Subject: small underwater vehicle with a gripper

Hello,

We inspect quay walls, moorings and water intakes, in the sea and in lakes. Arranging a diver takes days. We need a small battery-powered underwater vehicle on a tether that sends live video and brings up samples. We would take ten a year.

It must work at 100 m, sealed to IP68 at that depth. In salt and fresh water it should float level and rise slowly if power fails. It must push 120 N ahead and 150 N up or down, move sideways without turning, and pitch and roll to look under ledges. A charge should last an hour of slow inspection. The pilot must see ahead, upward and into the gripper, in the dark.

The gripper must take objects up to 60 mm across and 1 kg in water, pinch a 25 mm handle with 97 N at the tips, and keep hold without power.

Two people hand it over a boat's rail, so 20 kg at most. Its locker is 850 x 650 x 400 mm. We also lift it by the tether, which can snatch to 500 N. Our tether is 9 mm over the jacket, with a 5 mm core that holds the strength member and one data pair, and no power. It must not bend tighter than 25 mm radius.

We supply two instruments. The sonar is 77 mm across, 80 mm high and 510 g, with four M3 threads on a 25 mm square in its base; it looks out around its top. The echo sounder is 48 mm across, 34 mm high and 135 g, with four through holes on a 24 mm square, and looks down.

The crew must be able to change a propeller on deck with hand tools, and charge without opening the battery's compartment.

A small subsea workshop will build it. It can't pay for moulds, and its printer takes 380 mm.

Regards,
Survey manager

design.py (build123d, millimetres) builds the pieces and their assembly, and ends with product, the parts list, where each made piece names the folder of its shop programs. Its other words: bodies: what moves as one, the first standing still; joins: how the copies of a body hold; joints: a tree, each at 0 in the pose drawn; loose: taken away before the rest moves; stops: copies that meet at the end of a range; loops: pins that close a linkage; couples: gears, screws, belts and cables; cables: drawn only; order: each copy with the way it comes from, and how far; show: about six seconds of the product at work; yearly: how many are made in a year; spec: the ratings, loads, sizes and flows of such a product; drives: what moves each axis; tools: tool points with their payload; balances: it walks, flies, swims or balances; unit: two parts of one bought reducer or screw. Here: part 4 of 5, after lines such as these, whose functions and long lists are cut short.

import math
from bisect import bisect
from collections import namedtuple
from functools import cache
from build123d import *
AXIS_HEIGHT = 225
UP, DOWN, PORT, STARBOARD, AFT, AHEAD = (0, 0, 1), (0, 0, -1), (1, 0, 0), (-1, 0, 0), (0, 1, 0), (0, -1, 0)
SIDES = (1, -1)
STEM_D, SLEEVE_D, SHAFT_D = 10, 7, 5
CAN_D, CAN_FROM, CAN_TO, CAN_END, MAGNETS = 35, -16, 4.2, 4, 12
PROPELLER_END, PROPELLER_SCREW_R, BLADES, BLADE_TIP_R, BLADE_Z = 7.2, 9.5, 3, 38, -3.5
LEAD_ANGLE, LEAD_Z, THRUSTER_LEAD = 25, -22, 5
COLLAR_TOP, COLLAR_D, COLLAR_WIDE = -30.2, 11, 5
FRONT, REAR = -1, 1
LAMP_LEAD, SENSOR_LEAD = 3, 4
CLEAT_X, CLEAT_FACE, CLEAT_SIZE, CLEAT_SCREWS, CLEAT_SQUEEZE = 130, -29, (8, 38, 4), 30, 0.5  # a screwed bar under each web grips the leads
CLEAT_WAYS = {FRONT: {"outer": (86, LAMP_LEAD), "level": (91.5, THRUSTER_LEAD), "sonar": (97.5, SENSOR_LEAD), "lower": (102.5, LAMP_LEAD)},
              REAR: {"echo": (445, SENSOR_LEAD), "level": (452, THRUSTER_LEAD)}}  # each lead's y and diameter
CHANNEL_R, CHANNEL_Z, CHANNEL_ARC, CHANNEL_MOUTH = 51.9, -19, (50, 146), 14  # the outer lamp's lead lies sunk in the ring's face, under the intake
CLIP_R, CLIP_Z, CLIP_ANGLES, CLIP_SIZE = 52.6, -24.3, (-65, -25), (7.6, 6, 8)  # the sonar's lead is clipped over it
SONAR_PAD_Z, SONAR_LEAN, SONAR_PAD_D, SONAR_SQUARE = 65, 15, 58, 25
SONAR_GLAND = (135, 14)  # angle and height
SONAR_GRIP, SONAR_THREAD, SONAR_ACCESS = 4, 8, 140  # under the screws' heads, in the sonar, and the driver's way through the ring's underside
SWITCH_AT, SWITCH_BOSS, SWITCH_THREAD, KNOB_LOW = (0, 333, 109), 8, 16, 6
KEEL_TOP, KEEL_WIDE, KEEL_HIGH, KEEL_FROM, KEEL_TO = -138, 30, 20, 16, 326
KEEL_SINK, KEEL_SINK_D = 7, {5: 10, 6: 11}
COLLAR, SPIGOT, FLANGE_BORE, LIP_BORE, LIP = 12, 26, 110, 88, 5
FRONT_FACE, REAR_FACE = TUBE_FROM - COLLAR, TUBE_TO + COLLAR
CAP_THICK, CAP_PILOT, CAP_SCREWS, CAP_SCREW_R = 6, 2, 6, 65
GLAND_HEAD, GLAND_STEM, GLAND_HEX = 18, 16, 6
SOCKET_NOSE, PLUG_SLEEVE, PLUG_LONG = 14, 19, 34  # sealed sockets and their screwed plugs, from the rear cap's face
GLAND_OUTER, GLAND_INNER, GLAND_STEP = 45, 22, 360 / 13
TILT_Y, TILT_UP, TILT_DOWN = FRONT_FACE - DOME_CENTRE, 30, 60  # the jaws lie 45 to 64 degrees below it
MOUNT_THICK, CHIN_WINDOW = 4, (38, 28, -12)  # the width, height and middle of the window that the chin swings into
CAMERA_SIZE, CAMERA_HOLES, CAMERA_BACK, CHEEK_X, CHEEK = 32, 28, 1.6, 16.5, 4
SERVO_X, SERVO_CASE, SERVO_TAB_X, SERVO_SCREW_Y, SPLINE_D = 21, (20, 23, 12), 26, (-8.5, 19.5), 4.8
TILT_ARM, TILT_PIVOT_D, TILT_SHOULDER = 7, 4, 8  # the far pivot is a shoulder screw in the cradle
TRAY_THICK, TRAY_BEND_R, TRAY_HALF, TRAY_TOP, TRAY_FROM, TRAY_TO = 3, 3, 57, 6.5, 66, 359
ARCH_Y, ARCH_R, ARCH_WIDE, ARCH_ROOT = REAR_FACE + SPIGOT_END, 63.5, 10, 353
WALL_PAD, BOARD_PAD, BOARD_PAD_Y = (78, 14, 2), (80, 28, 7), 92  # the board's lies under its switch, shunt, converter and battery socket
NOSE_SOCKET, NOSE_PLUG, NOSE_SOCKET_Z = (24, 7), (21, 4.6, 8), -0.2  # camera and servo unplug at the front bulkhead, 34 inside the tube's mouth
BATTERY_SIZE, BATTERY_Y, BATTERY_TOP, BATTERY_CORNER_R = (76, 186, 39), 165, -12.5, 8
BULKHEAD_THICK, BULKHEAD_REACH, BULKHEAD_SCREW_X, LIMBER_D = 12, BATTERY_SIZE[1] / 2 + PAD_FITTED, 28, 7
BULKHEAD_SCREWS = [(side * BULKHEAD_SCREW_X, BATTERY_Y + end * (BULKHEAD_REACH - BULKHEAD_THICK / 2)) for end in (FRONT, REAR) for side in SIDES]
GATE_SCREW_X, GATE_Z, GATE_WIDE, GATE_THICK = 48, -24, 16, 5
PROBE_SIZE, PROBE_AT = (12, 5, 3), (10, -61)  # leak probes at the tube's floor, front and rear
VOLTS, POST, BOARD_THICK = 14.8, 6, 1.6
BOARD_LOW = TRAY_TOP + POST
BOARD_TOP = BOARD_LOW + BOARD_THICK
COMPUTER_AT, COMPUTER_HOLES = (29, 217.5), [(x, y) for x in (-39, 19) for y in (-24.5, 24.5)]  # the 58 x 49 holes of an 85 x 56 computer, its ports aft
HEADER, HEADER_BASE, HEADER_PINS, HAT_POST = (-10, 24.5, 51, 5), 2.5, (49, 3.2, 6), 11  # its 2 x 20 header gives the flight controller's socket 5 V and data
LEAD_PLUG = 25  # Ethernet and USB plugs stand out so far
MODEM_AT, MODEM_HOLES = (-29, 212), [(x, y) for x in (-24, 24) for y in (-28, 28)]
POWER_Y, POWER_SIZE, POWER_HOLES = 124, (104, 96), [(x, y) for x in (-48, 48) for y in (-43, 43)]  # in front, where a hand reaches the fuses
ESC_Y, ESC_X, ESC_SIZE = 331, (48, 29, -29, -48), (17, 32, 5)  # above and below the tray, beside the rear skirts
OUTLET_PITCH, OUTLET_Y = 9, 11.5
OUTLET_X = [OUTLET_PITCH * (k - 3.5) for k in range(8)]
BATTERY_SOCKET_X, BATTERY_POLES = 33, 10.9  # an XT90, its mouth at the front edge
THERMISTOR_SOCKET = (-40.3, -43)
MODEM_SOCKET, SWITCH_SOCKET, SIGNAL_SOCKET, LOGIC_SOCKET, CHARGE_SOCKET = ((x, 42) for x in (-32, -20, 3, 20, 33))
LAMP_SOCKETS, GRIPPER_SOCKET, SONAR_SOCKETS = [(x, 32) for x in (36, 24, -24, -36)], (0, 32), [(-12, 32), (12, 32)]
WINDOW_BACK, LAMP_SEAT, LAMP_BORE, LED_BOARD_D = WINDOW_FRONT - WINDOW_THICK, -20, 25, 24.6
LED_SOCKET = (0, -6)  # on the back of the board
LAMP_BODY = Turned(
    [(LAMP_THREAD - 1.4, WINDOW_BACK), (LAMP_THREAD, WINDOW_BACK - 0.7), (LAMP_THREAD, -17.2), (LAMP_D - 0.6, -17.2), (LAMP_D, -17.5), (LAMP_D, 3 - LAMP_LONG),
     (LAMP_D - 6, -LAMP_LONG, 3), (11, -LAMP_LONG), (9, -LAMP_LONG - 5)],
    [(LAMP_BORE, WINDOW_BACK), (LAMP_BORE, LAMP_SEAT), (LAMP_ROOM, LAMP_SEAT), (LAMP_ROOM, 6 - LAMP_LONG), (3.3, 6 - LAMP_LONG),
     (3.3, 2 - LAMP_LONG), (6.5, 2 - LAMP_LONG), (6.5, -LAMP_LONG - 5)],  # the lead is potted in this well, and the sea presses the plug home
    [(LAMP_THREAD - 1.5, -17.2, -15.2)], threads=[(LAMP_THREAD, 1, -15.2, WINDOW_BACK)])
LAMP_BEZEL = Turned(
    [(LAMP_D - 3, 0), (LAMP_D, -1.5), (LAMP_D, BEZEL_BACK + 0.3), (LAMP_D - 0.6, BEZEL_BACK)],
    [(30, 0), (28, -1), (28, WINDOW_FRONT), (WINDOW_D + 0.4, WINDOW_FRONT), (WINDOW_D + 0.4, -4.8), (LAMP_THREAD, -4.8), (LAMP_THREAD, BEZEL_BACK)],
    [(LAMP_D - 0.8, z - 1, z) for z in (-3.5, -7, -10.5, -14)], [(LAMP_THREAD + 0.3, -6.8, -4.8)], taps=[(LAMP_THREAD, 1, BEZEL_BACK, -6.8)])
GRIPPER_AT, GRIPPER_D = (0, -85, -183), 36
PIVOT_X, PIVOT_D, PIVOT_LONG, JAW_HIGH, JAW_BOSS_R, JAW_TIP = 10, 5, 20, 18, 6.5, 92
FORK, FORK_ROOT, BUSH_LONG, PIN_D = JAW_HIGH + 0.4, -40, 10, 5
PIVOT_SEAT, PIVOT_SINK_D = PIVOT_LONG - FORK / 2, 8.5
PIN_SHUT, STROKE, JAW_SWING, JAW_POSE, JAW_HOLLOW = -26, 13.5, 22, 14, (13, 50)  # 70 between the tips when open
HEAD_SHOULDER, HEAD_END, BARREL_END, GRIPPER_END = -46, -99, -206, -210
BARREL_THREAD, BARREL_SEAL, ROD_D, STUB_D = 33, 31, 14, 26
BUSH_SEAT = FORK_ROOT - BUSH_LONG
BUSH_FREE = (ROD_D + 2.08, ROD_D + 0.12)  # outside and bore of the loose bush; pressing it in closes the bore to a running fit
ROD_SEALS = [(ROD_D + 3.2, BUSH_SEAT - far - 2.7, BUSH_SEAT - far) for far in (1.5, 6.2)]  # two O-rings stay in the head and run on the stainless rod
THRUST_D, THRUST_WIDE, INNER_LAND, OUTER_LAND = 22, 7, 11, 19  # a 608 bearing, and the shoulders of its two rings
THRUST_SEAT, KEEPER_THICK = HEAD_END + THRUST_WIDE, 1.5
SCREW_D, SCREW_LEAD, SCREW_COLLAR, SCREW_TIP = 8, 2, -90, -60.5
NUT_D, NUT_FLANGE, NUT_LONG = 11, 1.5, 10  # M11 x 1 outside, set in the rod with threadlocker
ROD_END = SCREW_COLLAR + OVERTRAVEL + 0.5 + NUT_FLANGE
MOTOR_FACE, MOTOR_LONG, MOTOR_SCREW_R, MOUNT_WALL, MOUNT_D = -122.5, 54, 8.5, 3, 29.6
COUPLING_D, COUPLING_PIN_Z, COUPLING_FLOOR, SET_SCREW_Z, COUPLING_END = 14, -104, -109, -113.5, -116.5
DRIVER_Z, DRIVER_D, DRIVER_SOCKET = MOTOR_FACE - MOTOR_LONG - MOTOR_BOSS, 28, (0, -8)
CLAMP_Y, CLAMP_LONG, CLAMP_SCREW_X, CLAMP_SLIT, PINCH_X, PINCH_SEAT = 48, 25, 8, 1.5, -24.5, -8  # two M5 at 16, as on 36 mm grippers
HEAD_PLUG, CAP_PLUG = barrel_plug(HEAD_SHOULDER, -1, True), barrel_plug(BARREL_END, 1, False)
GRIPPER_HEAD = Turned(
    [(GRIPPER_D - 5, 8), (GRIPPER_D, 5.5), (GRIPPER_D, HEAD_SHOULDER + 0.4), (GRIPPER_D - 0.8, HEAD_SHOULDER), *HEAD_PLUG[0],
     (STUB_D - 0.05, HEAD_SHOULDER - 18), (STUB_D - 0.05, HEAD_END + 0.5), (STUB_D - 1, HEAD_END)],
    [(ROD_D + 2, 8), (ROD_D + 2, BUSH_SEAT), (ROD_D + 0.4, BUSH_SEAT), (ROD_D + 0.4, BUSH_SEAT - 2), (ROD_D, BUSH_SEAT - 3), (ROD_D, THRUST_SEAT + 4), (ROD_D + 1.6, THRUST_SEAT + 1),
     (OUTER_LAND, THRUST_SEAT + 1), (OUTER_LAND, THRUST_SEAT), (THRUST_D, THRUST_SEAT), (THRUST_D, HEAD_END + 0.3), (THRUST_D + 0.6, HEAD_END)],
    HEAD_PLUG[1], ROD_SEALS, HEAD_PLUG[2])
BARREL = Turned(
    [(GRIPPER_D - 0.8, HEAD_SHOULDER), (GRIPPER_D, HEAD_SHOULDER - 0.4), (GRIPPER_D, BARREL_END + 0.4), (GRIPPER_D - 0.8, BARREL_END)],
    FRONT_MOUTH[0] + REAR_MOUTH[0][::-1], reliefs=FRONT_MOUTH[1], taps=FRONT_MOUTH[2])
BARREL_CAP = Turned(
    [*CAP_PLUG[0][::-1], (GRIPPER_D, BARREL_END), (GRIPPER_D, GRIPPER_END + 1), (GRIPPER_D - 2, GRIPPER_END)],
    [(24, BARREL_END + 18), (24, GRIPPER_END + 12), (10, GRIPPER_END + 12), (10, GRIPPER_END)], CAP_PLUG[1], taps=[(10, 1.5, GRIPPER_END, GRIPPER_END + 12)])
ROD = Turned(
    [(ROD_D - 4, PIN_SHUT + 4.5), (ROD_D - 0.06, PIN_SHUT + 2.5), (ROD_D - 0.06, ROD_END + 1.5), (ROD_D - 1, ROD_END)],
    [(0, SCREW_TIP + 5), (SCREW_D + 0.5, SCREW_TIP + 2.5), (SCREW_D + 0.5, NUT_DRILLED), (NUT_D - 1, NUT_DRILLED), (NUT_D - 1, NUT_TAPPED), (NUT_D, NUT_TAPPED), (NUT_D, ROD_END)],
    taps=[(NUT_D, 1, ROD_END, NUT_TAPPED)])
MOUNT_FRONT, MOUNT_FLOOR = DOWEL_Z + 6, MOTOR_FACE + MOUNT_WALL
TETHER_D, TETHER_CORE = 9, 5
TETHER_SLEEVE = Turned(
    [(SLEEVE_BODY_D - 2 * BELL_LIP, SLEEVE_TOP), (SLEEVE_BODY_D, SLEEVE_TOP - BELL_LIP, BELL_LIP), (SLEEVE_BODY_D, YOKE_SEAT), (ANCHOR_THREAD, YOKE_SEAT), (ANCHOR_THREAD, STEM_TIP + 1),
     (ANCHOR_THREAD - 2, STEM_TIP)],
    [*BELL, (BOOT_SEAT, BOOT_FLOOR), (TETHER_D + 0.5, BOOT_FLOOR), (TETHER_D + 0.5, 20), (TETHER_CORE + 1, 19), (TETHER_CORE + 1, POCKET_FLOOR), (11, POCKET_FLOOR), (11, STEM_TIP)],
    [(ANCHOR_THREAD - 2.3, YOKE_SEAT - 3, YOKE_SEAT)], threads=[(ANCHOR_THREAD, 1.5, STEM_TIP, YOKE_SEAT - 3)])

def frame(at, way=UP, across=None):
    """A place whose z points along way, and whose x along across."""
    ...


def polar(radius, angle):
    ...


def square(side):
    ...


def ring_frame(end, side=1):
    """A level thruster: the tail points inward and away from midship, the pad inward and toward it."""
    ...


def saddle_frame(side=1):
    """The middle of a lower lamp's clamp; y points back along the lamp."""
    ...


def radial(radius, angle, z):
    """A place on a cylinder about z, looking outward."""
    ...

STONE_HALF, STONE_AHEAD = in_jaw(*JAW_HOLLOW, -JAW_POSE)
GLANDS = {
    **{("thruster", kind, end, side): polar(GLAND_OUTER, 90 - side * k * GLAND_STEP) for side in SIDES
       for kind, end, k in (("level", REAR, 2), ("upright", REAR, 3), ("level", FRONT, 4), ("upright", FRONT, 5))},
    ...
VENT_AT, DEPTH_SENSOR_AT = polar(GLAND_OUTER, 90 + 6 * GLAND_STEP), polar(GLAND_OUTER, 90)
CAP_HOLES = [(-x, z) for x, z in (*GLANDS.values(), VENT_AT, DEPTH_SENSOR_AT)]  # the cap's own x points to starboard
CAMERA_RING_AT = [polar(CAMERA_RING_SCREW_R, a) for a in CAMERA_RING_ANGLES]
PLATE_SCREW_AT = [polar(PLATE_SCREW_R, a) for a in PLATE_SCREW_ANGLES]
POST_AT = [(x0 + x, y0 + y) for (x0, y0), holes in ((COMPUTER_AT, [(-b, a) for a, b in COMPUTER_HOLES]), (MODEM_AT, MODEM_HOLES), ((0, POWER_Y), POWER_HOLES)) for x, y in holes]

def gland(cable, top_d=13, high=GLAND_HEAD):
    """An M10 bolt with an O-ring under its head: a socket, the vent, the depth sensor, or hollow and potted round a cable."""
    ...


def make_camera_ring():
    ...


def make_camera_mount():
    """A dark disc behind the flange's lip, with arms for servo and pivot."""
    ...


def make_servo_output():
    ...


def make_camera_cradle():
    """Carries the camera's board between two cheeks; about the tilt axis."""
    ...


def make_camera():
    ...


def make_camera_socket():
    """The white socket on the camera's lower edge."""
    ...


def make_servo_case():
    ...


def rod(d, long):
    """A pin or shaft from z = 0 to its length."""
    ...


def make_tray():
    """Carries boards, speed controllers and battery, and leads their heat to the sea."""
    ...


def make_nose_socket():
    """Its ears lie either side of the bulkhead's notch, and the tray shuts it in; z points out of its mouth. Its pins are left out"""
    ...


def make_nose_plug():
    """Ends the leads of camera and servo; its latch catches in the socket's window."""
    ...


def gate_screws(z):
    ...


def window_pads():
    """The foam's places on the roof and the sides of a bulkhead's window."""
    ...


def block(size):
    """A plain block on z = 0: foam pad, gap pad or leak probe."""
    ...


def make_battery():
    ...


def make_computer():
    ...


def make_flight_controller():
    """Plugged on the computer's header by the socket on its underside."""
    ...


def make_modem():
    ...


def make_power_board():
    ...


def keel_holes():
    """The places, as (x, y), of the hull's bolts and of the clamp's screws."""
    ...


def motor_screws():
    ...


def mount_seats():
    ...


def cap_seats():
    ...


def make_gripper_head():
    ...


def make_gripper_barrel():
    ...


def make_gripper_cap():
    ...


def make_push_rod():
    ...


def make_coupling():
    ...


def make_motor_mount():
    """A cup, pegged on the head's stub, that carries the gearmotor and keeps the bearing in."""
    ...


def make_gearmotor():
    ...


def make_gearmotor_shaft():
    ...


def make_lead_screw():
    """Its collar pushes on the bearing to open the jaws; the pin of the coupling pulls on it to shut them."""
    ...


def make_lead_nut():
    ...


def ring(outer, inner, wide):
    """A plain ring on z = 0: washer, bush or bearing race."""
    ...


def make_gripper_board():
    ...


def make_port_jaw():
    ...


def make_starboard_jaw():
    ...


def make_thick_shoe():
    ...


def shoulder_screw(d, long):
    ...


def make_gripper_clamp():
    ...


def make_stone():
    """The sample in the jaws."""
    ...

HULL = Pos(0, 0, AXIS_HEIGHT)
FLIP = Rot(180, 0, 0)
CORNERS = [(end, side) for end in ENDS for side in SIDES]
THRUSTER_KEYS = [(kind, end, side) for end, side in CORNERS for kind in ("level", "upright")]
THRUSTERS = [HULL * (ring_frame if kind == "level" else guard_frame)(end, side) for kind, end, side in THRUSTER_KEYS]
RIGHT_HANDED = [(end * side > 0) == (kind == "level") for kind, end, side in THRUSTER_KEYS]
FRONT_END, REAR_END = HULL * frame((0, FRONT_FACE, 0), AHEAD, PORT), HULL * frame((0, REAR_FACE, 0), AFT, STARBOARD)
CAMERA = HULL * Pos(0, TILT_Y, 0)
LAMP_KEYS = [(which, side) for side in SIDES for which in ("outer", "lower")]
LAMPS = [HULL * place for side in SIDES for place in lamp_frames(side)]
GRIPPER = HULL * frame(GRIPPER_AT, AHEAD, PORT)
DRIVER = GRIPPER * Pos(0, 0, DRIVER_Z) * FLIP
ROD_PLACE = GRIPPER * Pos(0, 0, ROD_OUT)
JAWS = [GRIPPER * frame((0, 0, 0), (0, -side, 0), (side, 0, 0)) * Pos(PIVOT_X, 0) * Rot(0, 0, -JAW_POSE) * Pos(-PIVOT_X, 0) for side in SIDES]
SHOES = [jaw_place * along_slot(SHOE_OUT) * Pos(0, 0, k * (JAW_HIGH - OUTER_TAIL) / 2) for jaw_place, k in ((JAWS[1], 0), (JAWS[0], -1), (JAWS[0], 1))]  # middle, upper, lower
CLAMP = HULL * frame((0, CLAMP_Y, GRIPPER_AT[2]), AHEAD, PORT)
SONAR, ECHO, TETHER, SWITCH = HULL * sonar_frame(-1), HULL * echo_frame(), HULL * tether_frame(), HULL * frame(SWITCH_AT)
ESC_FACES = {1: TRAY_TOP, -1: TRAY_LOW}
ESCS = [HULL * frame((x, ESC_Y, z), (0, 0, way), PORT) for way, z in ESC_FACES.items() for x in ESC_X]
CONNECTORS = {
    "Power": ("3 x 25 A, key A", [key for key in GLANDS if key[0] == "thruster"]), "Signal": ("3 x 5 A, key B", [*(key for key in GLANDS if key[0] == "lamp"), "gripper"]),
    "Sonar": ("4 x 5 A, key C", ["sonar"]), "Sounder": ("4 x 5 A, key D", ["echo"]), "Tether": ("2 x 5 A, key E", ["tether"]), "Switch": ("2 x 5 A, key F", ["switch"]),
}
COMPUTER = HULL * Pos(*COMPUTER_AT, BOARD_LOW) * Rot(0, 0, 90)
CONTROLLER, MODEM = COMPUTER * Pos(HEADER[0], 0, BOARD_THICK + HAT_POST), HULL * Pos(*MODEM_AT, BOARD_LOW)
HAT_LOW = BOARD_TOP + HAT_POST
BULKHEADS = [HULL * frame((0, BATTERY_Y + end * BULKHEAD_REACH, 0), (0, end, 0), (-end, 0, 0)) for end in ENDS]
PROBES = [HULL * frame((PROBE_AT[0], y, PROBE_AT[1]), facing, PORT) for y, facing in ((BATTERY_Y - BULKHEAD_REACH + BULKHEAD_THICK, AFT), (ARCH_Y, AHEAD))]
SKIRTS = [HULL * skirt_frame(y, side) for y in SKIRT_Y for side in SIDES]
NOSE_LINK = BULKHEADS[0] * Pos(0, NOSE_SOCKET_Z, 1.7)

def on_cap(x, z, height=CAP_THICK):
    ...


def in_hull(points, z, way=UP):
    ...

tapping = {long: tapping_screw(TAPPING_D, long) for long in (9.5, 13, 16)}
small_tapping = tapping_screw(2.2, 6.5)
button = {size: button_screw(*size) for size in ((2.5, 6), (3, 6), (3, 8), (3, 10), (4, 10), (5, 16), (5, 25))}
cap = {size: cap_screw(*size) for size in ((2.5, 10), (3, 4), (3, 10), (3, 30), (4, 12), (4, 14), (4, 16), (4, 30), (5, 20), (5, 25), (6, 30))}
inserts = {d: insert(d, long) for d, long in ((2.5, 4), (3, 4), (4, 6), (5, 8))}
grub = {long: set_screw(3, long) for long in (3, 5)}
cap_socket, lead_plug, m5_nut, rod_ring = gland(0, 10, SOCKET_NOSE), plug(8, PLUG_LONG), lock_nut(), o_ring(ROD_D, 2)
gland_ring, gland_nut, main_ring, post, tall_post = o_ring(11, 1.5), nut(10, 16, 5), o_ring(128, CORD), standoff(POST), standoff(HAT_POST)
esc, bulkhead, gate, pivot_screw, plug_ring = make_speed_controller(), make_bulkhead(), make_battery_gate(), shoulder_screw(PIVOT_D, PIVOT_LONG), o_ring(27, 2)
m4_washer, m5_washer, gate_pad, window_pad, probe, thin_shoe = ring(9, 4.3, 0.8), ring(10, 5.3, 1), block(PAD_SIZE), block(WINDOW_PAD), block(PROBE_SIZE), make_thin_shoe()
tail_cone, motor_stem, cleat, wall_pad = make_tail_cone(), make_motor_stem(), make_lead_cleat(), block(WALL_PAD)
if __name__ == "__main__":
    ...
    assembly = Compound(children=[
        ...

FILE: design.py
        on_cap(*VENT_AT) * gland(0, 15),  # Vent plug-1
        on_cap(*DEPTH_SENSOR_AT) * gland(0, 11),  # Depth sensor-1
        *[REAR_END * Pos(x, y, CAP_THICK + 0.6) * gland_ring for x, y in CAP_HOLES],  # Penetrator O-ring
        *[REAR_END * Pos(x, y, -CAP_PILOT) * FLIP * gland_nut for x, y in CAP_HOLES],  # Penetrator nut

        FRONT_END * make_camera_ring(),  # Camera ring-1
        CAMERA * make_camera_mount(),  # Camera mount-1
        *[FRONT_END * Pos(x, y, -LIP - MOUNT_THICK) * FLIP * tapping[16] for x, y in CAMERA_RING_AT],  # Camera ring screw
        CAMERA * make_servo_case(),  # Servo case-1
        CAMERA * make_servo_output(),  # Servo output-1
        *[CAMERA * frame((SERVO_TAB_X + 2, y, 0), PORT) * small_tapping for y in SERVO_SCREW_Y],  # Servo screw
        CAMERA * make_camera_cradle(),  # Camera cradle-1
        CAMERA * frame((-CHEEK_X - CHEEK, 0, 0), STARBOARD) * inserts[3],  # Camera insert-1
        CAMERA * frame((-CHEEK_X - CHEEK - TILT_SHOULDER, 0, 0), STARBOARD) * shoulder_screw(TILT_PIVOT_D, TILT_SHOULDER),  # Camera pivot-1
        CAMERA * make_camera(),  # Camera-1
        CAMERA * make_camera_socket(),  # Camera socket-1
        *[CAMERA * frame((x, 0, z), AHEAD) * small_tapping for x, z in square(CAMERA_HOLES)],  # Camera screw

        HULL * make_tray(),  # Tray-1
        *[HULL * frame((x, ARCH_Y - TRAY_THICK, z), AHEAD) * button[3, 8] for x, z in PLATE_SCREW_AT],  # Plate screw
        *[p * wall_pad for p in SKIRTS],  # Wall pad
        HULL * Pos(0, BOARD_PAD_Y, TRAY_TOP) * block(BOARD_PAD),  # Board pad-1
        *[p * esc for p in ESCS],  # Speed controller
        NOSE_LINK * make_nose_socket(),  # Nose socket-1
        NOSE_LINK * make_nose_plug(),  # Nose plug-1
        *[b * bulkhead for b in BULKHEADS],  # Bulkhead
        *[p * tapping[13] for p in in_hull(BULKHEAD_SCREWS, TRAY_TOP)],  # Bulkhead screw
        HULL * Pos(0, BATTERY_Y, BATTERY_TOP) * make_battery(),  # Battery-1
        *[b * gate for b in BULKHEADS],  # Battery gate
        *[b * p * inserts[3] for b in BULKHEADS for p in gate_screws(0)],  # Gate insert
        *[b * p * button[3, 10] for b in BULKHEADS for p in gate_screws(GATE_THICK)],  # Gate screw
        *[b * Pos(0, GATE_Z) * FLIP * gate_pad for b in BULKHEADS],  # Gate pad
        *[b * p * window_pad for b in BULKHEADS for p in window_pads()],  # Window pad
        *[p * probe for p in PROBES],  # Leak probe
        *[p * post for p in in_hull(POST_AT, TRAY_TOP)],  # Short post
        COMPUTER * make_computer(),  # Computer-1
        *[p * tall_post for p in in_hull(POST_AT[:4], BOARD_TOP)],  # Tall post
        CONTROLLER * make_flight_controller(),  # Flight controller-1
        MODEM * make_modem(),  # Tether modem-1
        HULL * Pos(0, POWER_Y, BOARD_LOW) * make_power_board(),  # Power board-1
        *[p * button[2.5, 6] for p in in_hull(POST_AT[:4], HAT_LOW + BOARD_THICK) + in_hull(POST_AT[4:], BOARD_TOP)],  # Board screw

        CLAMP * make_gripper_clamp(),  # Gripper clamp-1
        *[p * cap[5, 20] for p in in_hull(keel_holes()[1], KEEL_TOP - KEEL_SINK)],  # Clamp screw
        CLAMP * frame((PINCH_X, PINCH_SEAT, 0), AHEAD) * cap[4, 16],  # Pinch screw-1
        GRIPPER * make_gripper_head(),  # Gripper head-1
        GRIPPER * make_gripper_barrel(),  # Gripper barrel-1
        GRIPPER * make_gripper_cap(),  # Gripper cap-1
        *[GRIPPER * p * cap[3, 4] for p in cap_seats()],  # Cap peg screw
        *[GRIPPER * Pos(0, 0, sum(grooves[-1][1:]) / 2) * plug_ring for _, grooves, _ in (HEAD_PLUG, CAP_PLUG)],  # Barrel O-ring
        GRIPPER * Pos(0, 0, GRIPPER_END) * FLIP * gland(4),  # Gripper penetrator-1
        GRIPPER * Pos(0, 0, GRIPPER_END - 0.6) * gland_ring,  # Gripper penetrator O-ring-1
        GRIPPER * Pos(0, 0, BUSH_SEAT) * ring(*BUSH_FREE, BUSH_LONG),  # Guide bush-1
        ROD_PLACE * make_push_rod(),  # Push rod-1
        *[GRIPPER * Pos(0, 0, (low + high) / 2) * rod_ring for _, low, high in ROD_SEALS],  # Rod O-ring

        ROD_PLACE * Pos(0, 0, ROD_END) * make_lead_nut(),  # Lead nut-1
        ROD_PLACE * frame((0, -JAW_HIGH / 2, PIN_SHUT), AFT) * rod(PIN_D, JAW_HIGH),  # Jaw pin-1
        SHOES[0] * make_thick_shoe(),  # Thick shoe-1
        *[p * thin_shoe for p in SHOES[1:]],  # Thin shoe
        GRIPPER * make_lead_screw(),  # Lead screw-1
        GRIPPER * Pos(0, 0, HEAD_END) * ring(12.5, SCREW_D, THRUST_WIDE),  # Thrust bearing inner ring-1
        GRIPPER * Pos(0, 0, HEAD_END) * ring(THRUST_D, 12.9, THRUST_WIDE),  # Thrust bearing outer ring-1
        GRIPPER * Pos(0, 0, HEAD_END) * FLIP * ring(STUB_D - 0.1, OUTER_LAND, KEEPER_THICK),  # Keeper washer-1
        GRIPPER * make_coupling(),  # Coupling-1
        GRIPPER * radial(-6, 0, COUPLING_PIN_Z) * rod(3, 12),  # Coupling pin-1
        GRIPPER * radial(1.5 + 5, 90, SET_SCREW_Z) * grub[5],  # Coupling screw-1
        GRIPPER * make_motor_mount(),  # Motor mount-1
        *[GRIPPER * p * cap[3, 4] for p in mount_seats()],  # Mount peg screw
        GRIPPER * Pos(0, 0, MOTOR_FACE) * make_gearmotor(),  # Gearmotor-1
        GRIPPER * Pos(0, 0, MOTOR_FACE) * make_gearmotor_shaft(),  # Gearmotor shaft-1
        *[GRIPPER * Pos(x, y, MOUNT_FLOOR) * button[3, 8] for x, y in motor_screws()],  # Motor screw
        DRIVER * make_gripper_board(),  # Gripper board-1
        JAWS[0] * make_port_jaw(),  # Port jaw-1
        JAWS[1] * make_starboard_jaw(),  # Starboard jaw-1
        *[GRIPPER * frame((k * PIVOT_X, PIVOT_SEAT, 0), AFT) * pivot_screw for k in SIDES],  # Pivot screw
        HULL * Pos(0, GRIPPER_AT[1] - STONE_AHEAD, GRIPPER_AT[2]) * make_stone(),  # Stone-1
    ])


# ======================================================================== Cables; but for the tether

def point(place, x=0.0, y=0.0, z=0.0):
    return tuple((place * Pos(x, y, z)).position)


def way(place, sign=1):
    return tuple(Plane(place).z_dir * sign)


def hull_points(side, *points):
    return [(side * x, y, z + AXIS_HEIGHT) for x, y, z in points]


def lead(d, corners, finish="black rubber", moving=None, bend=6):
    """A cable along straight runs, bent at each corner on up to bend diameters, as the room allows. Its first point may ride on a moving body."""
    corners = [Vector(c) for c in corners]
    runs = [b - a for a, b in zip(corners, corners[1:])]
    turns = [0, *(math.tan(math.radians(a.get_angle(b)) / 2) for a, b in zip(runs, runs[1:])), 0]
    room = [0.98 * run.length / (a + b + 1e-9) for run, a, b in zip(runs, turns, turns[1:])]
    through = [(corners[0], runs[0])]
    for k in range(1, len(corners) - 1):
        back = turns[k] * min(room[k - 1], room[k], bend * d)
        through += [(corners[k] - runs[k - 1].normalized() * back, runs[k - 1]), (corners[k] + runs[k].normalized() * back, runs[k])][:1 + (back > 0.2)]
    through.append((corners[-1], runs[-1]))
    return {"d": d, "finish": finish, "through": [[moving if moving and k == 0 else "hull", tuple(p), tuple(run.normalized())] for k, (p, run) in enumerate(through)]}


def on_ring(radius, angle, z):
    """A point by the port front ring, in the hull's frame."""
    return point(ring_frame(FRONT), *polar(radius, angle), z)


def through_cleat(end, name, outer_x, inner_x):
    """The straight run of a lead through its way in a cleat."""
    y, d = CLEAT_WAYS[end][name]
    return [(x, y, CLEAT_FACE + (d - CLEAT_SQUEEZE) / 2) for x in (outer_x, inner_x)]


def to_plug(key):
    """From the bend behind the cap into the plug's boot."""
    x, z = GLANDS[key]
    return hull_points(1, (x, BEND_Y, z), (x, REAR_FACE + CAP_THICK + PLUG_LONG, z))


def at_nose_link(x, *ahead):
    """Points in line with a pole of the nose's plug."""
    return [point(NOSE_LINK, x, 0, z) for z in ahead]


def from_socket(key, far=12):
    """From a socket's stem to the first bend inside the flange."""
    x, z = GLANDS[key]
    return hull_points(1, *((x, REAR_FACE + CAP_THICK - GLAND_STEM - ahead, z) for ahead in (0, far)))


def to_socket(socket, high):
    """Down into a socket of the power board."""
    x, y = socket
    return hull_points(1, (x, POWER_Y + y, high), (x, POWER_Y + y, BOARD_TOP))


def to_controller(x, y, high):
    """Down into one of the flight controller's rows of sockets."""
    return [point(CONTROLLER, x, y, z) for z in (high - HAT_LOW, BOARD_THICK + 6)]


def overhead(key, d, lane, socket, high, finish="black rubber"):
    """From a socket in the cap, in a lane (x, z) under the tube's roof, to the power board. From a low socket it first climbs behind the tray."""
    climb = [(GLANDS[key][0], TRAY_TO + 8, TRAY_TOP + 12)] * (GLANDS[key][1] < -GLAND_INNER)
    return lead(d, from_socket(key) + hull_points(1, *climb, (lane[0], 330, lane[1]), (lane[0], 205, lane[1])) + to_socket(socket, high), finish)


def thruster_leads(key, place):
    """From the motor to its plug, and from its socket to its speed controller."""
    kind, end, side = key
    out = min((LEAD_ANGLE, -LEAD_ANGLE), key=lambda a: point(place, *polar(50, a))[2] if kind == "level" else -point(place, *polar(50, a))[1])
    start = [point(place, *polar(r, out), z) for r, z in ((10, LEAD_Z), (29, LEAD_Z), (44, -27), (60, -27))]
    run, esc_x, face = {
        ("level", FRONT): ([*through_cleat(FRONT, "level", 146, 89), (92, 135, -37), (92, 380, -37), (72, BEND_Y, -36)], ESC_X[0], -1),
        ("upright", FRONT): ([(99, 194, -28), (99, 225, -38), (99, 370, -38), (84, 415, -44), (61, BEND_Y, -45) if side > 0 else (56, BEND_Y + 14, -32)], ESC_X[1], -1),
        ("upright", REAR): ([(78, 414, -27), (78, BEND_Y, -8)], ESC_X[0], 1),
        ("level", REAR): ([*through_cleat(REAR, "level", 144, 84), (66, BEND_Y + 6, 14)], ESC_X[1], 1)}[kind, end]
    into_esc = [(esc_x, ESC_Y + ESC_SIZE[1] / 2 + far, ESC_FACES[face] + 3 * face) for far in (12, 0)]
    return [lead(THRUSTER_LEAD, start[:4 if kind == "level" else 3] + hull_points(side, *run) + to_plug(("thruster", *key))),
            lead(THRUSTER_LEAD, from_socket(("thruster", *key), 9) + hull_points(side, *into_esc))]


def lamp_leads(key, place, socket):
    which, side = key
    first, last = CHANNEL_ARC
    channel = [on_ring(CHANNEL_R, last + 16, CHANNEL_Z - 7), *(on_ring(CHANNEL_R, angle, CHANNEL_Z) for angle in range(last + 4, first - 5, -8)), on_ring(CHANNEL_R + 1, first - 14, CHANNEL_Z - 6)]
    run, lane = {"outer": ([(257, 39, 0), (243, 39, -15), *channel, (158, 80, -31.5), *through_cleat(FRONT, "outer", 142, 84), (84, 130, -34), (84, 395, -34), (60, BEND_Y + 2, -4)], (25, 54)),
                 "lower": ([tuple((saddle_frame() * Pos(0, 64, 0)).position), *through_cleat(FRONT, "lower", 146, 96), (94, 135, -44), (93, 380, -44), (58, BEND_Y + 6, -24)], (20, 55))}[which]
    start = [point(place, *LED_SOCKET, LAMP_SEAT - far) for far in (4, 20)] + [point(place, z=LAMP_SEAT - 40)]
    return [lead(LAMP_LEAD, start + hull_points(side, *run) + to_plug(("lamp", *key))), overhead(("lamp", *key), LAMP_LEAD, (side * lane[0], lane[1]), socket, 50)]


def battery_lead(pole, colour):
    """From the battery's front, round the tray's edge, to its plug in the power board."""
    x, low, high = BATTERY_SOCKET_X + pole * BATTERY_POLES / 2, BATTERY_TOP - BATTERY_SIZE[2] + 12, BOARD_TOP + 5
    return lead(5.5, hull_points(1, (x - 10, BATTERY_Y - BATTERY_SIZE[1] / 2, low), (x - 10, 37, low), (x, 37, high), (x, POWER_Y - POWER_SIZE[1] / 2 + 2, high)), colour, bend=3.1)


def esc_leads(k):
    """Supply from the power board, and the signal from the flight controller, for one speed controller."""
    x, face = ESC_X[k % 4], SIDES[k // 4]
    side, outer = math.copysign(1, x), abs(x) == ESC_X[0]
    outlet, front, z = OUTLET_X[4 + 2 * (face > 0) + outer], ESC_Y - ESC_SIZE[1] / 2, ESC_FACES[face] + 2.5 * face

    def down(at, y, window_x):
        """To a controller on top, or through the tray's window to one below."""
        return [(at, y, 36), (at, y, z), (at, front, z)] if face > 0 else [(window_x, y, 40), (window_x, y, z - 6 - 4 * outer), (at, y, z - 2), (at, front, z)]
    return [lead(4, to_socket((side * outlet, OUTLET_Y), 45)[::-1] + hull_points(side, (outlet, 250, 45), *down(abs(x) - 2, front - 15, 2.5 + 5 * outer)), "red rubber", bend=3.1),
            lead(1.5, to_controller(5 * (2 * (k % 4) + k // 4) - 17.5, 22, 40)[::-1] + hull_points(side, *down(abs(x) + 3, front - 8, 12 + 2 * outer)), "white plastic")]


def driver_lead(k, colour):
    """From the potting in the gripper's cap to the plug on the driver, with a turn of slack to draw the cap."""
    x, y = DRIVER_SOCKET
    turn = [(-9, 0, 8), (-7, 8, 12), (6, 8, 13), (9, -3, 14), (x + 2 * k, y, 14)]
    return lead(1.2, [point(DRIVER, *at) for at in ((0, 1.2 * k, 24), (0, 1.2 * k, 8), *((a, b, z + 1.2 * k) for a, b, z in turn), (x + 2 * k, y, BOARD_THICK))], f"{colour} plastic")


# Rails: 14.8 V from the battery, through its XT90 plug, a shunt and the solid-state switch on the power board. The knob on the back opens
# that switch, and so cuts every drive. The flight controller reads the battery's volts and amperes, warns the pilot, and holds the sum to the pack's 90 A.
# Each thruster: its own 20 A fuse and outlet, a 30 A speed controller with its signal from the flight controller, and leads of 1.5 mm2.
# It takes 16 A at 50 N and 24 A at its peak: four give 50 N while the other four give 25 N, or all eight 37 N.
# A 5 A fuse feeds only the modem and the converter: 5 V, 3 A to the flight controller, and by its header to the computer; from these to camera and servo.
# A 15 A fuse feeds what lies in the sea, each branch through a resettable fuse of its own: the lamps, with a dimming signal to their drivers;
# the gripper, whose driver limits it to 2 A; the sonar. The echo sounder has one on 5 V. Their signals pass through the power board.
# Depth sensor and leak probes: flight controller. Camera: computer. Tether: modem, which has an Ethernet lead to the computer.
# The lamps are dark without their signal, and each turns itself down at 60 C.
# The battery is charged in place at 16.8 V, 6 A at most, through the capped socket beside the vent, a solid-state switch and an 8 A fuse. A bridge in the
# charger's plug shuts that switch, so the charger senses the pack and the socket is dead without it; its fourth pin is the pack's thermistor.
# Every outside lead unplugs at the rear cap. Camera and servo share a plug at the front bulkhead, and their loops let the nose stand 130 off while a hand undoes it.
BEND_Y = REAR_FACE + CAP_THICK + PLUG_LONG + 19
CABLES = [
    lead(TETHER_D, [point(TETHER, z=20), point(TETHER, z=108)] + hull_points(1, (0, 612, 184), (0, 644, 228), (0, 649, 330)), "#d0404c rubber"),
    lead(TETHER_CORE, [point(TETHER, z=20), point(TETHER, z=-41)] + hull_points(1, (30, 482, 14), (26, 487, -20), (-26, 487, -20), (-30, 484, 16), (0, 476, GLAND_INNER)) + to_plug("tether")[1:]),
    lead(3, from_socket("tether") + hull_points(1, (-20, 340, 19), (-20, 290, 19), (MODEM_AT[0] + 11, 270, 19), (MODEM_AT[0] + 11, MODEM_AT[1] + 31.5, 19))),
    *[cable for key, place in zip(THRUSTER_KEYS, THRUSTERS) for cable in thruster_leads(key, place)],
    *[cable for key, place, socket in zip(LAMP_KEYS, LAMPS, [LAMP_SOCKETS[k] for k in (0, 1, 3, 2)]) for cable in lamp_leads(key, place, socket)],
    *[cable for k in range(len(ESCS)) for cable in esc_leads(k)],
    lead(SENSOR_LEAD, [point(SONAR, *polar(r, SONAR_GLAND[0]), SONAR_GLAND[1]) for r in (46, 62)]
         + hull_points(-1, on_ring(60, -100, CLIP_Z - 36), on_ring(56, -85, CLIP_Z - 6),
                       *(on_ring(CLIP_R + 0.8, angle + turn, CLIP_Z) for angle in CLIP_ANGLES for turn in (-10, 10)),
                       *through_cleat(FRONT, "sonar", 164, 92), (86, 135, -44), (86, 380, -44), (64, 440, -20), (52, BEND_Y - 6, 20))
         + to_plug("sonar")),
    overhead("sonar", 4, (-12, 55), SONAR_SOCKETS[0], 55),
    lead(SENSOR_LEAD, [point(ECHO, x, 0, 18) for x in (37, 52)] + hull_points(1, (152, 458, -50), *through_cleat(REAR, "echo", 149, 88), (45, BEND_Y + 12, -12)) + to_plug("echo")),
    overhead("echo", 4, (12, 55), SONAR_SOCKETS[1], 55),
    *[driver_lead(k, colour) for k, colour in ((-1, "yellow"), (0, "black"), (1, "red"))],
    lead(4, [point(DRIVER, z=24), point(GRIPPER, z=GRIPPER_END - 34)]
         + hull_points(-1, (28, 195, -180), (28, 236, -158), (28, 236, -78), (34, 320, -78), (52, 400, -64), (54, BEND_Y, -46)) + to_plug("gripper")),
    overhead("gripper", 4, (0, 55), GRIPPER_SOCKET, 55),
    lead(3, [point(SWITCH, z=z) for z in (-19, -31)] + hull_points(1, (0, 404, 78), (50, 424, 54), (58, 440, 24), (48, BEND_Y - 4, 22)) + to_plug("switch")),
    overhead("switch", 2, (-6, 59), SWITCH_SOCKET, 57),
    overhead("charge", 4, (30, 50), CHARGE_SOCKET, 50, "red rubber"),
    lead(2, hull_points(1, (0, REAR_FACE + CAP_THICK - GLAND_STEM, DEPTH_SENSOR_AT[1]), (0, 360, DEPTH_SENSOR_AT[1]), (6, 335, 51), (18, 270, 50)) + to_controller(28, 10, 50)),
    lead(1.5, [point(PROBES[0], z=z) for z in (PROBE_SIZE[2], 12)] + hull_points(1, (31, 108, -55), (46, 122, -43), (50, 160, -26), (61.5, 172, -10), (61.5, 172, 12), (50, 172, 36)) + to_controller(-28, -12, 41)),
    lead(1.5, [point(PROBES[1], z=z) for z in (PROBE_SIZE[2], 10)] + hull_points(1, (0, 363, 0), (0, 363, 30), (20, 320, 38), (24, 260, 38)) + to_controller(28, 4, 38)),
    battery_lead(-1, "red rubber"), battery_lead(1, "black rubber"),
    lead(2, hull_points(1, (-25, BATTERY_Y - BATTERY_SIZE[1] / 2, -40), (-25, 56, -40), (-40, 56, 30)) + to_socket(THERMISTOR_SOCKET, 30), "white plastic"),
    lead(2, to_socket(LOGIC_SOCKET, 40)[::-1] + to_controller(-28, 7, 40), "red rubber"),
    lead(2, to_socket(SIGNAL_SOCKET, 40)[::-1] + to_controller(-28, 15, 40), "grey rubber"),
    lead(2, to_socket(MODEM_SOCKET, 34)[::-1] + [point(MODEM, -4, -9, z) for z in (34 - BOARD_LOW, BOARD_THICK + 8)], "red rubber"),
    lead(3, [point(COMPUTER, 42.5 + LEAD_PLUG + far, 18, 7) for far in (0, 9.5)] + [point(MODEM, -10, y, 7) for y in (COMPUTER_AT[1] - MODEM_AT[1] + 52 + LEAD_PLUG, 32 + LEAD_PLUG)], "blue rubber"),
    lead(2, hull_points(1, (0, TILT_Y + CAMERA_BACK, 0), (0, 19, 0), (0, 19, 26), (0, 42, 26), (-18, 46, 48), (-50, 46, 20), (-50, 46, -20), (-22, 46, -42), (-5, 46, -26))
         + at_nose_link(-5, 20, NOSE_PLUG[2]), moving="camera"),
    lead(2, at_nose_link(-5, -BULKHEAD_THICK - 3) + hull_points(1, (-5, 276, NOSE_SOCKET_Z), (-5, 276, 33), (42, 295, 33)) + [point(COMPUTER, 42.5 + LEAD_PLUG + far, -19, 5.5) for far in (10, 0)]),
    *[lead(1.2, hull_points(1, (35 + aside, TILT_Y + SERVO_CASE[1] - 6, 0), (35 + aside, 26 + aside, 0), (35 + aside, 32.2, 8 + aside),
                            *((x, 42 + aside, z) for x, z in ((-20, 24), (-42, 12), (-42, -16), (-18, -34), (5 + aside, -20))))
           + at_nose_link(5 + aside, 24 - aside, NOSE_PLUG[2]), f"{colour} plastic") for aside, colour in ((-1.3, "brown"), (0, "red"), (1.3, "orange"))],
    lead(2, at_nose_link(5, -BULKHEAD_THICK - 3, -40) + hull_points(1, (-22, 176, -6), (-22, 176, 37)) + to_controller(-28, -7, 42), "orange plastic"),
]


# ======================================================================== The product

def made(material, finish, folder=None, **more):
    return {"folder": folder, "material": material, "finish": finish, **more}


def standard(name, finish="stainless steel"):
    return {"bought": name, "finish": finish, **({"material": "stainless steel 316"} if finish == "stainless steel" else {})}


def unit(name, finish, material, grams, *threads):
    return {"bought": name, "finish": finish, "material": material, "grams": grams, **({"threads": list(threads)} if threads else {})}


def thread(male, d, pitch, at, to):
    return {"male": male, "d": d, "pitch": pitch, "from": list(at), "to": list(to)}


def turned_threads(piece):
    return [thread(male, d, pitch, (0, 0, low), (0, 0, high)) for male, listed in ((True, piece.threads), (False, piece.taps)) for d, pitch, low, high in listed]


def copies(name, count, first=1):
    return [f"{name}-{k}" for k in range(first, first + count)]


def put(names, towards=None, travel=30):
    names = [names] if isinstance(names, str) else names
    return {"put": names, **({"from": tuple(towards), "travel": travel} if towards else {})}


def group(name, *steps):
    return {"group": name, "steps": list(steps)}


ALUMINIUM, ACETAL, NYLON, STAINLESS = "aluminium 6061-T6", "acetal (POM)", "PA12", "stainless steel 316"
SILVER, RED, BLACK, BLACK_METAL = "#cfe0ea paint", "#c8202e paint", "#1b1f23 plastic", "#22272b anodised aluminium"
GLAND_THREAD = thread(True, 10, 1.5, (0, 0, 0), (0, 0, -GLAND_STEM))
NOSE_THREAD, PLUG_THREAD = (thread(male, 10, 1, (0, 0, GLAND_HEX + 0.5), (0, 0, SOCKET_NOSE)) for male in (True, False))
THRUSTER_MOTOR = "flooded brushless outrunner motor 2812, 14.8 V 350 W"
CAMERA_MODULE, MAIN_SWITCH = "USB camera module 1080p, 32 x 32, 5 V 1 W", "sealed stop switch M16, 5 A"
SERVO, GEARMOTOR, LEAD_SCREW = "micro servo 5 V 0.3 N m, metal gears", "geared DC motor 25 mm, 14.8 V 250 rpm 0.55 N m at 2 A", "lead screw Tr8x2 with nut, ends machined"
MADE = {
    **{f"{half} {end} shell": made(NYLON, SILVER) for half in ("Upper", "Lower") for end in ("front", "rear")},
    **{f"{side} {end} bracket": made(NYLON, RED) for side in ("Port", "Starboard") for end in ("front", "rear")},
    **{name: made(NYLON, RED) for name in ("Lamp cap", "Lead cleat", "Camera ring", "Camera cradle")},
    **{name: made(NYLON, BLACK) for name in ("Duct", "Tail cone", "Motor base", "Nose cone", "Camera mount", "Bulkhead", "Battery gate", "Cord guide")},
    **{f"{hand} propeller": made(NYLON, "#1c2f78 plastic") for hand in ("Right", "Left")},
    **{name: made(ALUMINIUM, "aluminium") for name in ("Rail", "Upper cradle", "Lower cradle", "Keel bar", "Front flange", "Rear flange", "Rear cap", "Gripper clamp", "Coupling", "Motor mount")},
    **{name: made("acrylic", "clear") for name in ("Dome", "Dome ring", "Lamp window")},
    **{f"{name} float": made("foam", "#e8c84a plastic") for name in ("Back", "Tail", "Wing", "Shoulder", "Stern")},
    **{name: made(ALUMINIUM, "#2a2c2e anodised aluminium") for name in ("Port jaw", "Starboard jaw")},
    **{name: made(ACETAL, BLACK) for name in ("Thick shoe", "Thin shoe")},
    **{name: made("FR4", "green") for name in ("Power board", "Gripper board")}, "Lamp board": made("FR4", "white"),
    **{name: made(ALUMINIUM, BLACK_METAL, threads=turned_threads(piece)) for name, piece in (
        ("Lamp body", LAMP_BODY), ("Lamp bezel", LAMP_BEZEL), ("Gripper head", GRIPPER_HEAD), ("Gripper barrel", BARREL), ("Tether sleeve", TETHER_SLEEVE))},
    "Gripper cap": made(ALUMINIUM, "aluminium", threads=turned_threads(BARREL_CAP)),
    "Tube": made(ALUMINIUM, BLACK_METAL), "Reflector": made(ALUMINIUM, "polished aluminium"), "Tray": made("aluminium 5052-H32", "aluminium"), "Motor stem": made(ALUMINIUM, BLACK_METAL),
    "Trim weight": made(STAINLESS, "#22272b paint"), "Light trim weight": made(ALUMINIUM, BLACK_METAL),
    "Push rod": made(STAINLESS, "stainless steel", threads=turned_threads(ROD)),
    "Tether yoke": made("aluminium 5052-H32", "aluminium"), "Ballast disc": made(STAINLESS, "stainless steel"),
}
for name, piece in MADE.items():
    piece["folder"] = name.lower().replace(" ", "_")

# Screws in metal are set with a medium threadlocker, but for those through acrylic and those that come out for the battery or a propeller.
STANDARD = {
    "ISO4762 M2.5x10": ("Tail screw",), "ISO4762 M3x4": ("Mount peg screw", "Cap peg screw"), "ISO4762 M3x10": ("Sonar screw",), "ISO4762 M3x30": ("Echo sounder screw",), "ISO4762 M4x12": ("Cap screw",),
    "ISO4762 M4x14": ("Weight screw",), "ISO4762 M4x16": ("Shell screw", "Rail screw", "Pinch screw"), "ISO4762 M4x30": ("Dome screw", "Cradle bolt"),
    "ISO4762 M5x20": ("Clamp screw",), "ISO4762 M5x25": ("Web screw", "Cradle screw"), "ISO4762 M6x30": ("Keel bolt",),
    "ISO7380 M2.5x6": ("Board screw",), "ISO7380 M3x6": ("Propeller screw",), "ISO7380 M3x8": ("Plate screw", "Motor screw", "Lock screw"),
    "ISO7380 M3x10": ("Pad screw", "Gate screw"), "ISO7380 M4x10": ("Tab screw",), "ISO7380 M5x16": ("Lug screw",), "ISO7380 M5x25": ("Yoke bolt",),
    "TAPPING 2.2x6.5": ("Servo screw", "Camera screw"), "TAPPING 2.9x9.5": ("Arm screw",), "TAPPING 2.9x13": ("Bulkhead screw", "Cleat screw"),
    "TAPPING 2.9x16": ("Nose screw", "Lamp screw", "Camera ring screw"), "ISO4026 M3x3": ("Collar screw",), "ISO4026 M3x5": ("Coupling screw",),
    "ISO4035 M16x1": ("Switch nut",), "ISO4035 M20x1.5": ("Tether nut",), "ISO7040 M5": ("Yoke nut", "Ballast nut"),
    "ISO7089 M4": ("Dome washer", "Rail washer", "Shell washer"), "ISO7089 M5": ("Lug washer", "Web washer"), "ROD M5x35": ("Ballast stud",),
    "ISO2338 5x40": ("Thruster shaft",), "ISO2338 2.5x6": ("Nose key",), "ISO2338 3x12": ("Coupling pin",), "ISO2338 5x18": ("Jaw pin",),
    "BEARING 608": ("Thrust bearing inner ring", "Thrust bearing outer ring"),
}
INSERTS = {"INSERT M2.5x4": ("Tail insert",), "INSERT M3x4": ("Pad insert", "Camera insert", "Gate insert", "Echo sounder insert"),
           "INSERT M4x6": ("Shell insert", "Tab insert", "Weight insert"), "INSERT M5x8": ("Lug insert", "Ballast insert")}
O_RINGS = {"128x3": ("Flange O-ring",), "120x3": ("Dome O-ring",), "113x3": ("Cap O-ring",), "11x1.5": ("Penetrator O-ring", "Gripper penetrator O-ring"),
           "27x1.5": ("Lamp O-ring",), "27x2": ("Barrel O-ring",), "14x2": ("Rod O-ring",)}
BOUGHT = {
    **{name: standard(size) for size, names in STANDARD.items() for name in names},
    **{name: standard(size, "brass") for size, names in INSERTS.items() for name in names},
    **{name: {"bought": f"ORING {size}", "material": "rubber NBR", "finish": "black rubber"} for size, names in O_RINGS.items() for name in names},
    "Stator": unit(THRUSTER_MOTOR, "copper", "electrical steel M270-35A", 42),
    "Rotor": unit(THRUSTER_MOTOR, "stainless steel", "stainless steel 430", 44,
                  *(thread(False, 3, 0.5, (k * PROPELLER_SCREW_R, 0, CAN_TO), (k * PROPELLER_SCREW_R, 0, CAN_TO - CAN_END)) for k in SIDES)),
    "Sleeve bearing": unit("flanged plastic sleeve bearing 5 x 7 x 6", "#d8c27a plastic", ACETAL, 0.3),
    "Shaft collar": unit("shaft collar 5 x 11 x 5", "stainless steel", STAINLESS, 2.8, thread(False, 3, 0.5, (COLLAR_D / 2, 0, -COLLAR_WIDE / 2), (SHAFT_D / 2, 0, -COLLAR_WIDE / 2))),
    **{f"{kind} socket": unit(f"sealed bulkhead socket M10, 30 bar, {poles}", BLACK_METAL, ALUMINIUM, 8, GLAND_THREAD, NOSE_THREAD) for kind, (poles, _) in CONNECTORS.items()},
    **{f"{kind} plug": unit(f"sealed cable plug with hexagon sleeve, 30 bar, {poles}", BLACK, ALUMINIUM, 7, PLUG_THREAD) for kind, (poles, _) in CONNECTORS.items()},
    "Charging socket": unit("sealed bulkhead socket M10, 30 bar, 4 x 10 A, key G", BLACK_METAL, ALUMINIUM, 8, GLAND_THREAD, NOSE_THREAD),
    "Nose socket": unit("keyed wire-to-wire panel socket, 8 x 3 A", "white plastic", "PA6", 2), "Nose plug": unit("keyed latching wire-to-wire plug, 8 x 3 A", "white plastic", "PA6", 1.5),
    "Wall pad": unit("thermal gap pad 78 x 14 x 2, 3 W/mK, self-adhesive, film-faced to slide", "grey rubber", "silicone", 6),
    "Board pad": unit("thermal gap pad 80 x 28 x 7, 5 W/mK, self-adhesive, extra soft, insulating", "grey rubber", "silicone", 47),
    "Tether boot": unit("neoprene bend relief boot for 9 mm cable", "black rubber", "rubber CR", 6),
    "Penetrator nut": unit("bulkhead nut M10, anodised like its fitting", BLACK_METAL, ALUMINIUM, 2, thread(False, 10, 1.5, (0, 0, 0), (0, 0, 5))),
    "Charging cap": unit("sealed blank cap with long grip for a bulkhead socket, 30 bar", "#b02028 paint", ALUMINIUM, 15, PLUG_THREAD),
    "Locking cord": unit("nylon locking cord 2 mm with grip", BLACK, "PA6", 2),

    "Gripper penetrator": unit("potted cable penetrator M10 for 4 mm cable", BLACK_METAL, ALUMINIUM, 9, GLAND_THREAD),
    "Vent plug": unit("vent plug M10 with pressure relief valve, 0.6 bar", BLACK_METAL, ALUMINIUM, 12, GLAND_THREAD),
    "Depth sensor": unit("pressure and temperature sensor M10, 30 bar, 5 V", BLACK_METAL, ALUMINIUM, 14, GLAND_THREAD),
    "Main switch": unit(MAIN_SWITCH, "aluminium", ALUMINIUM, 16, thread(True, SWITCH_THREAD, 1, (0, 0, 0), (0, 0, -17))), "Switch knob": unit(MAIN_SWITCH, BLACK_METAL, ALUMINIUM, 9),
    "Scanning sonar": unit("scanning imaging sonar 750 kHz, 11-25 V 5 W", "#1f2a30 plastic", ALUMINIUM, 510, *(thread(False, 3, 0.5, (x, y, 0), (x, y, SONAR_THREAD)) for x, y in square(SONAR_SQUARE))),
    "Echo sounder": unit("echo sounder 115 kHz, 5 V 0.5 W", "#1f2a30 plastic", ALUMINIUM, 135),
    "Camera": unit(CAMERA_MODULE, "#23282c plastic", "FR4", 13), "Camera socket": unit(CAMERA_MODULE, "white plastic", "PA6", 1),
    "Servo case": unit(SERVO, BLACK, "ABS", 11), "Servo output": unit(SERVO, "brass", "brass C360", 1),
    "Battery": unit("lithium-ion battery 14.8 V 18 Ah 90 A, with protection board, thermistor and XT90 plug", "#2a62b8 plastic", "PVC", 1150),
    "Gate pad": unit("self-adhesive EPDM foam strip 15 x 6", "black rubber", "foam", 0.7),
    "Window pad": unit("self-adhesive EPDM foam strip 10 x 3, film-faced", "black rubber", "foam", 0.1),
    "Leak probe": unit("self-adhesive leak probe with sponge tip", "#e8b820 plastic", "FR4", 0.4),
    "Computer": unit("single-board computer 85 x 56, 5 V 5 W, with heat sink", "#1f7a3c plastic", "FR4", 50),
    "Flight controller": unit("flight controller board with attitude and heading sensors, leak and battery inputs and a 2 x 20 socket, 5 V 0.5 W", "#24489c plastic", "FR4", 25),
    "Tether modem": unit("two-wire Ethernet modem board, 14.8 V 2 W", "#24489c plastic", "FR4", 34),
    "Speed controller": unit("brushless speed controller 7-26 V 30 A, reversing", "#2a62b8 plastic", "FR4", 12),
    **{f"{name} post": unit(f"hexagon standoff M2.5 x {long}, male and female", "brass", "brass C360", grams, thread(True, 2.5, 0.45, (0, 0, 0), (0, 0, -5)), thread(False, 2.5, 0.45, (0, 0, long), (0, 0, long - 5)))
       for name, long, grams in (("Short", POST, 0.9), ("Tall", HAT_POST, 1.4))},
    "Gearmotor": unit(GEARMOTOR, "zinc steel", "mild steel S235", 92, *(thread(False, 3, 0.5, (x, y, 0), (x, y, -6)) for x, y in motor_screws())),
    "Gearmotor shaft": unit(GEARMOTOR, "stainless steel", STAINLESS, 2),
    "Lead screw": unit(LEAD_SCREW, "stainless steel", STAINLESS, 17), "Lead nut": unit(LEAD_SCREW, "bronze", "phosphor bronze", 5, thread(True, NUT_D, 1, (0, 0, 0), (0, 0, NUT_LONG))),
    "Guide bush": unit("plastic sleeve bearing 14 x 16 x 10", "#d8c27a plastic", ACETAL, 0.7),
    "Keeper washer": unit("support washer DIN 988 19 x 26 x 1.5", "stainless steel", STAINLESS, 2.9),
    "Camera pivot": unit("shoulder screw 4 x 8 M3", "stainless steel", STAINLESS, 1.6, thread(True, 3, 0.5, (0, 0, -TILT_SHOULDER), (0, 0, -TILT_SHOULDER - 4))),
    "Pivot screw": unit("shoulder screw 5 x 20 M4", "stainless steel", STAINLESS, 5, thread(True, 4, 0.7, (0, 0, -PIVOT_LONG), (0, 0, -PIVOT_LONG - 5))),
    "Stone": {**unit("stone from the sea bed", "#b9c0c2 paint", "stone", 190), "prop": True},
}

THRUSTER_NAMES = [f"{'front' if end == FRONT else 'rear'} {'port' if side > 0 else 'starboard'} {kind} thruster" for kind, end, side in THRUSTER_KEYS]
PROPELLERS = [f"{'Right' if right else 'Left'} propeller-{RIGHT_HANDED[:k + 1].count(right)}" for k, right in enumerate(RIGHT_HANDED)]
BRACKETS = [f"{'Port' if side > 0 else 'Starboard'} {'front' if end == FRONT else 'rear'} bracket-1" for end, side in CORNERS]
CAP_FITTINGS = [*(name for kind, (_, keys) in CONNECTORS.items() for name in copies(f"{kind} socket", len(keys))), "Charging socket-1", "Vent plug-1", "Depth sensor-1"]
PLUGS = {key: f"{kind} plug-{k + 1}" for kind, (_, keys) in CONNECTORS.items() for k, key in enumerate(keys)}
SHOE_BODIES = {"middle shoe": ("Thick shoe-1", "starboard jaw"), "upper shoe": ("Thin shoe-1", "port jaw"), "lower shoe": ("Thin shoe-2", "port jaw")}


def of_thruster(name, k, each=1):
    return copies(name, each, k * each + 1)


def thruster_steps(k):
    """Builds thruster k aside."""
    place, n = THRUSTERS[k], k + 1
    tail, nose, pad = way(place), way(place, -1), tuple(Plane(place).x_dir)
    sleeves = of_thruster("Sleeve bearing", k, 2)
    return [
        group(f"rotor {n}", put(f"Rotor-{n}"), put(f"Thruster shaft-{n}", nose, 30)),
        group(f"motor {n}", put(f"Motor base-{n}"), put(f"Motor stem-{n}", tail, 20), put(sleeves[0], nose, 10), put(f"Stator-{n}", tail, 20), put(sleeves[1], tail, 10), put(f"@rotor {n}", tail, 45),
              put(f"Shaft collar-{n}", nose, 10), put(f"Collar screw-{n}", pad, 6), put(f"Nose cone-{n}", nose, 15), put(of_thruster("Nose screw", k, 2), nose, 40)),
        group(f"thruster {n}", put(f"Duct-{n}"), put(of_thruster("Pad insert", k, 4), pad, 8), put(of_thruster("Tail insert", k, 2), tail, 20), put(f"@motor {n}", nose, 40),
              *(put(name, way(place * radial(1, 90 * j, 0)), 15) for j, name in enumerate(of_thruster("Arm screw", k, 4)))),
    ]


def propeller_steps(k):
    """Fits propeller k on the finished vehicle, as when it is changed."""
    tail = way(THRUSTERS[k])
    return [put(PROPELLERS[k], tail, 45), put(of_thruster("Propeller screw", k, 2), tail, 25), put(f"Tail cone-{k + 1}", tail, 20), put(of_thruster("Tail screw", k, 2), tail, 25)]


def lamp_steps(k):
    n = k + 1
    return group(f"lamp {n}", put(f"Lamp body-{n}"), *(put(f"{name}-{n}", way(LAMPS[k]), 25) for name in ("Lamp board", "Reflector", "Lamp O-ring", "Lamp window", "Lamp bezel")))


def bracket_steps(j):
    """Fits sensors, thrusters and lamps to bracket j."""
    end, side = CORNERS[j]
    steps = [put(BRACKETS[j])]
    if (end, side) == (FRONT, -1):
        steps += [put("Scanning sonar-1", way(SONAR), 20), put(copies("Sonar screw", 4), way(SONAR, -1), SONAR_ACCESS)]
    if (end, side) == (REAR, 1):
        steps += [put(copies("Echo sounder insert", 4), DOWN, 8), put("Echo sounder-1", DOWN, 20), put(copies("Echo sounder screw", 4), DOWN, 45)]
    for k in (2 * j, 2 * j + 1):
        steps += [put(f"@thruster {k + 1}", way(THRUSTERS[k]), 100), put(of_thruster("Pad screw", k, 4), Plane(THRUSTERS[k]).x_dir, 60)]
    if end == FRONT:
        steps += [put(f"@lamp {2 * j + 1}", AHEAD, 90), put(f"Lamp screw-{3 * j + 1}", UP, 35),
                  put(f"@lamp {2 * j + 2}", DOWN, 30), put(f"Lamp cap-{j + 1}", DOWN, 30), put(copies("Lamp screw", 2, 3 * j + 2), DOWN, 35)]
    return group(f"bracket {j + 1}", *steps, put(f"Lead cleat-{j + 1}", DOWN, 15), put(copies("Cleat screw", 2, 2 * j + 1), DOWN, 20))


ORDER = [
    *(step for k in range(len(THRUSTERS)) for step in thruster_steps(k)),
    *(lamp_steps(k) for k in range(len(LAMPS))),
    *(bracket_steps(j) for j in range(len(CORNERS))),

    group("cap", put("Rear cap-1"), put(copies("Penetrator O-ring", len(CAP_HOLES)), AFT, 10), put(CAP_FITTINGS, AFT, 25), put(copies("Penetrator nut", len(CAP_HOLES)), AHEAD, 15)),
    *(group(f"gate {n}", put(f"Battery gate-{n}"), put(f"Gate pad-{n}", towards, 10)) for n, towards in ((1, AFT), (2, AHEAD))),
    group("front bulkhead", put("Bulkhead-1"), put(copies("Gate insert", 2), AHEAD, 8), put(copies("Window pad", 3), AHEAD, 15), put("Leak probe-1", AFT, 10), put("Nose socket-1", UP, 15)),
    group("rear bulkhead", put("Bulkhead-2"), put(copies("Gate insert", 2, 3), AFT, 8), put(copies("Window pad", 3, 4), AFT, 15), put("@gate 2", AFT, 15), put(copies("Gate screw", 2, 3), AFT, 15)),
    group("tray", put("Tray-1"), put(copies("Speed controller", 4), UP, 15), put(copies("Speed controller", 4, 5), DOWN, 25), put([*copies("Short post", 12), "Board pad-1"], UP, 10),
          *(put(f"Wall pad-{k + 1}", way(p), 10) for k, p in enumerate(SKIRTS))),
    group("rear end", put("Rear flange-1"), put("Cap O-ring-1", AFT, 10), put("@cap", AFT, 25), put(copies("Cap screw", CAP_SCREWS), AFT, 25), put(copies("Flange O-ring", 2, 3), AHEAD, 25),
          put("Leak probe-2", AHEAD, 10), put("@tray", AHEAD, 20), put(copies("Plate screw", 3), AHEAD, 15), put("@front bulkhead", DOWN), put("@rear bulkhead", DOWN), put(copies("Bulkhead screw", 4), UP, 20),
          put(["Computer-1", "Tether modem-1", "Power board-1"], UP, 10), put(copies("Tall post", 4), UP, 25), put("Flight controller-1", UP, 15), put(copies("Board screw", 12), UP, 25)),
    group("camera", put("Camera cradle-1"), put("Camera insert-1", STARBOARD, 8), put(["Camera-1", "Camera socket-1"], AHEAD, 15), put(copies("Camera screw", 4), AHEAD, 20), put(["Servo case-1", "Servo output-1"], PORT, 10)),
    group("camera mount", put("Camera mount-1"), put("@camera", UP, 60), put(copies("Servo screw", 2), PORT, 20), put("Camera pivot-1", STARBOARD, 15)),
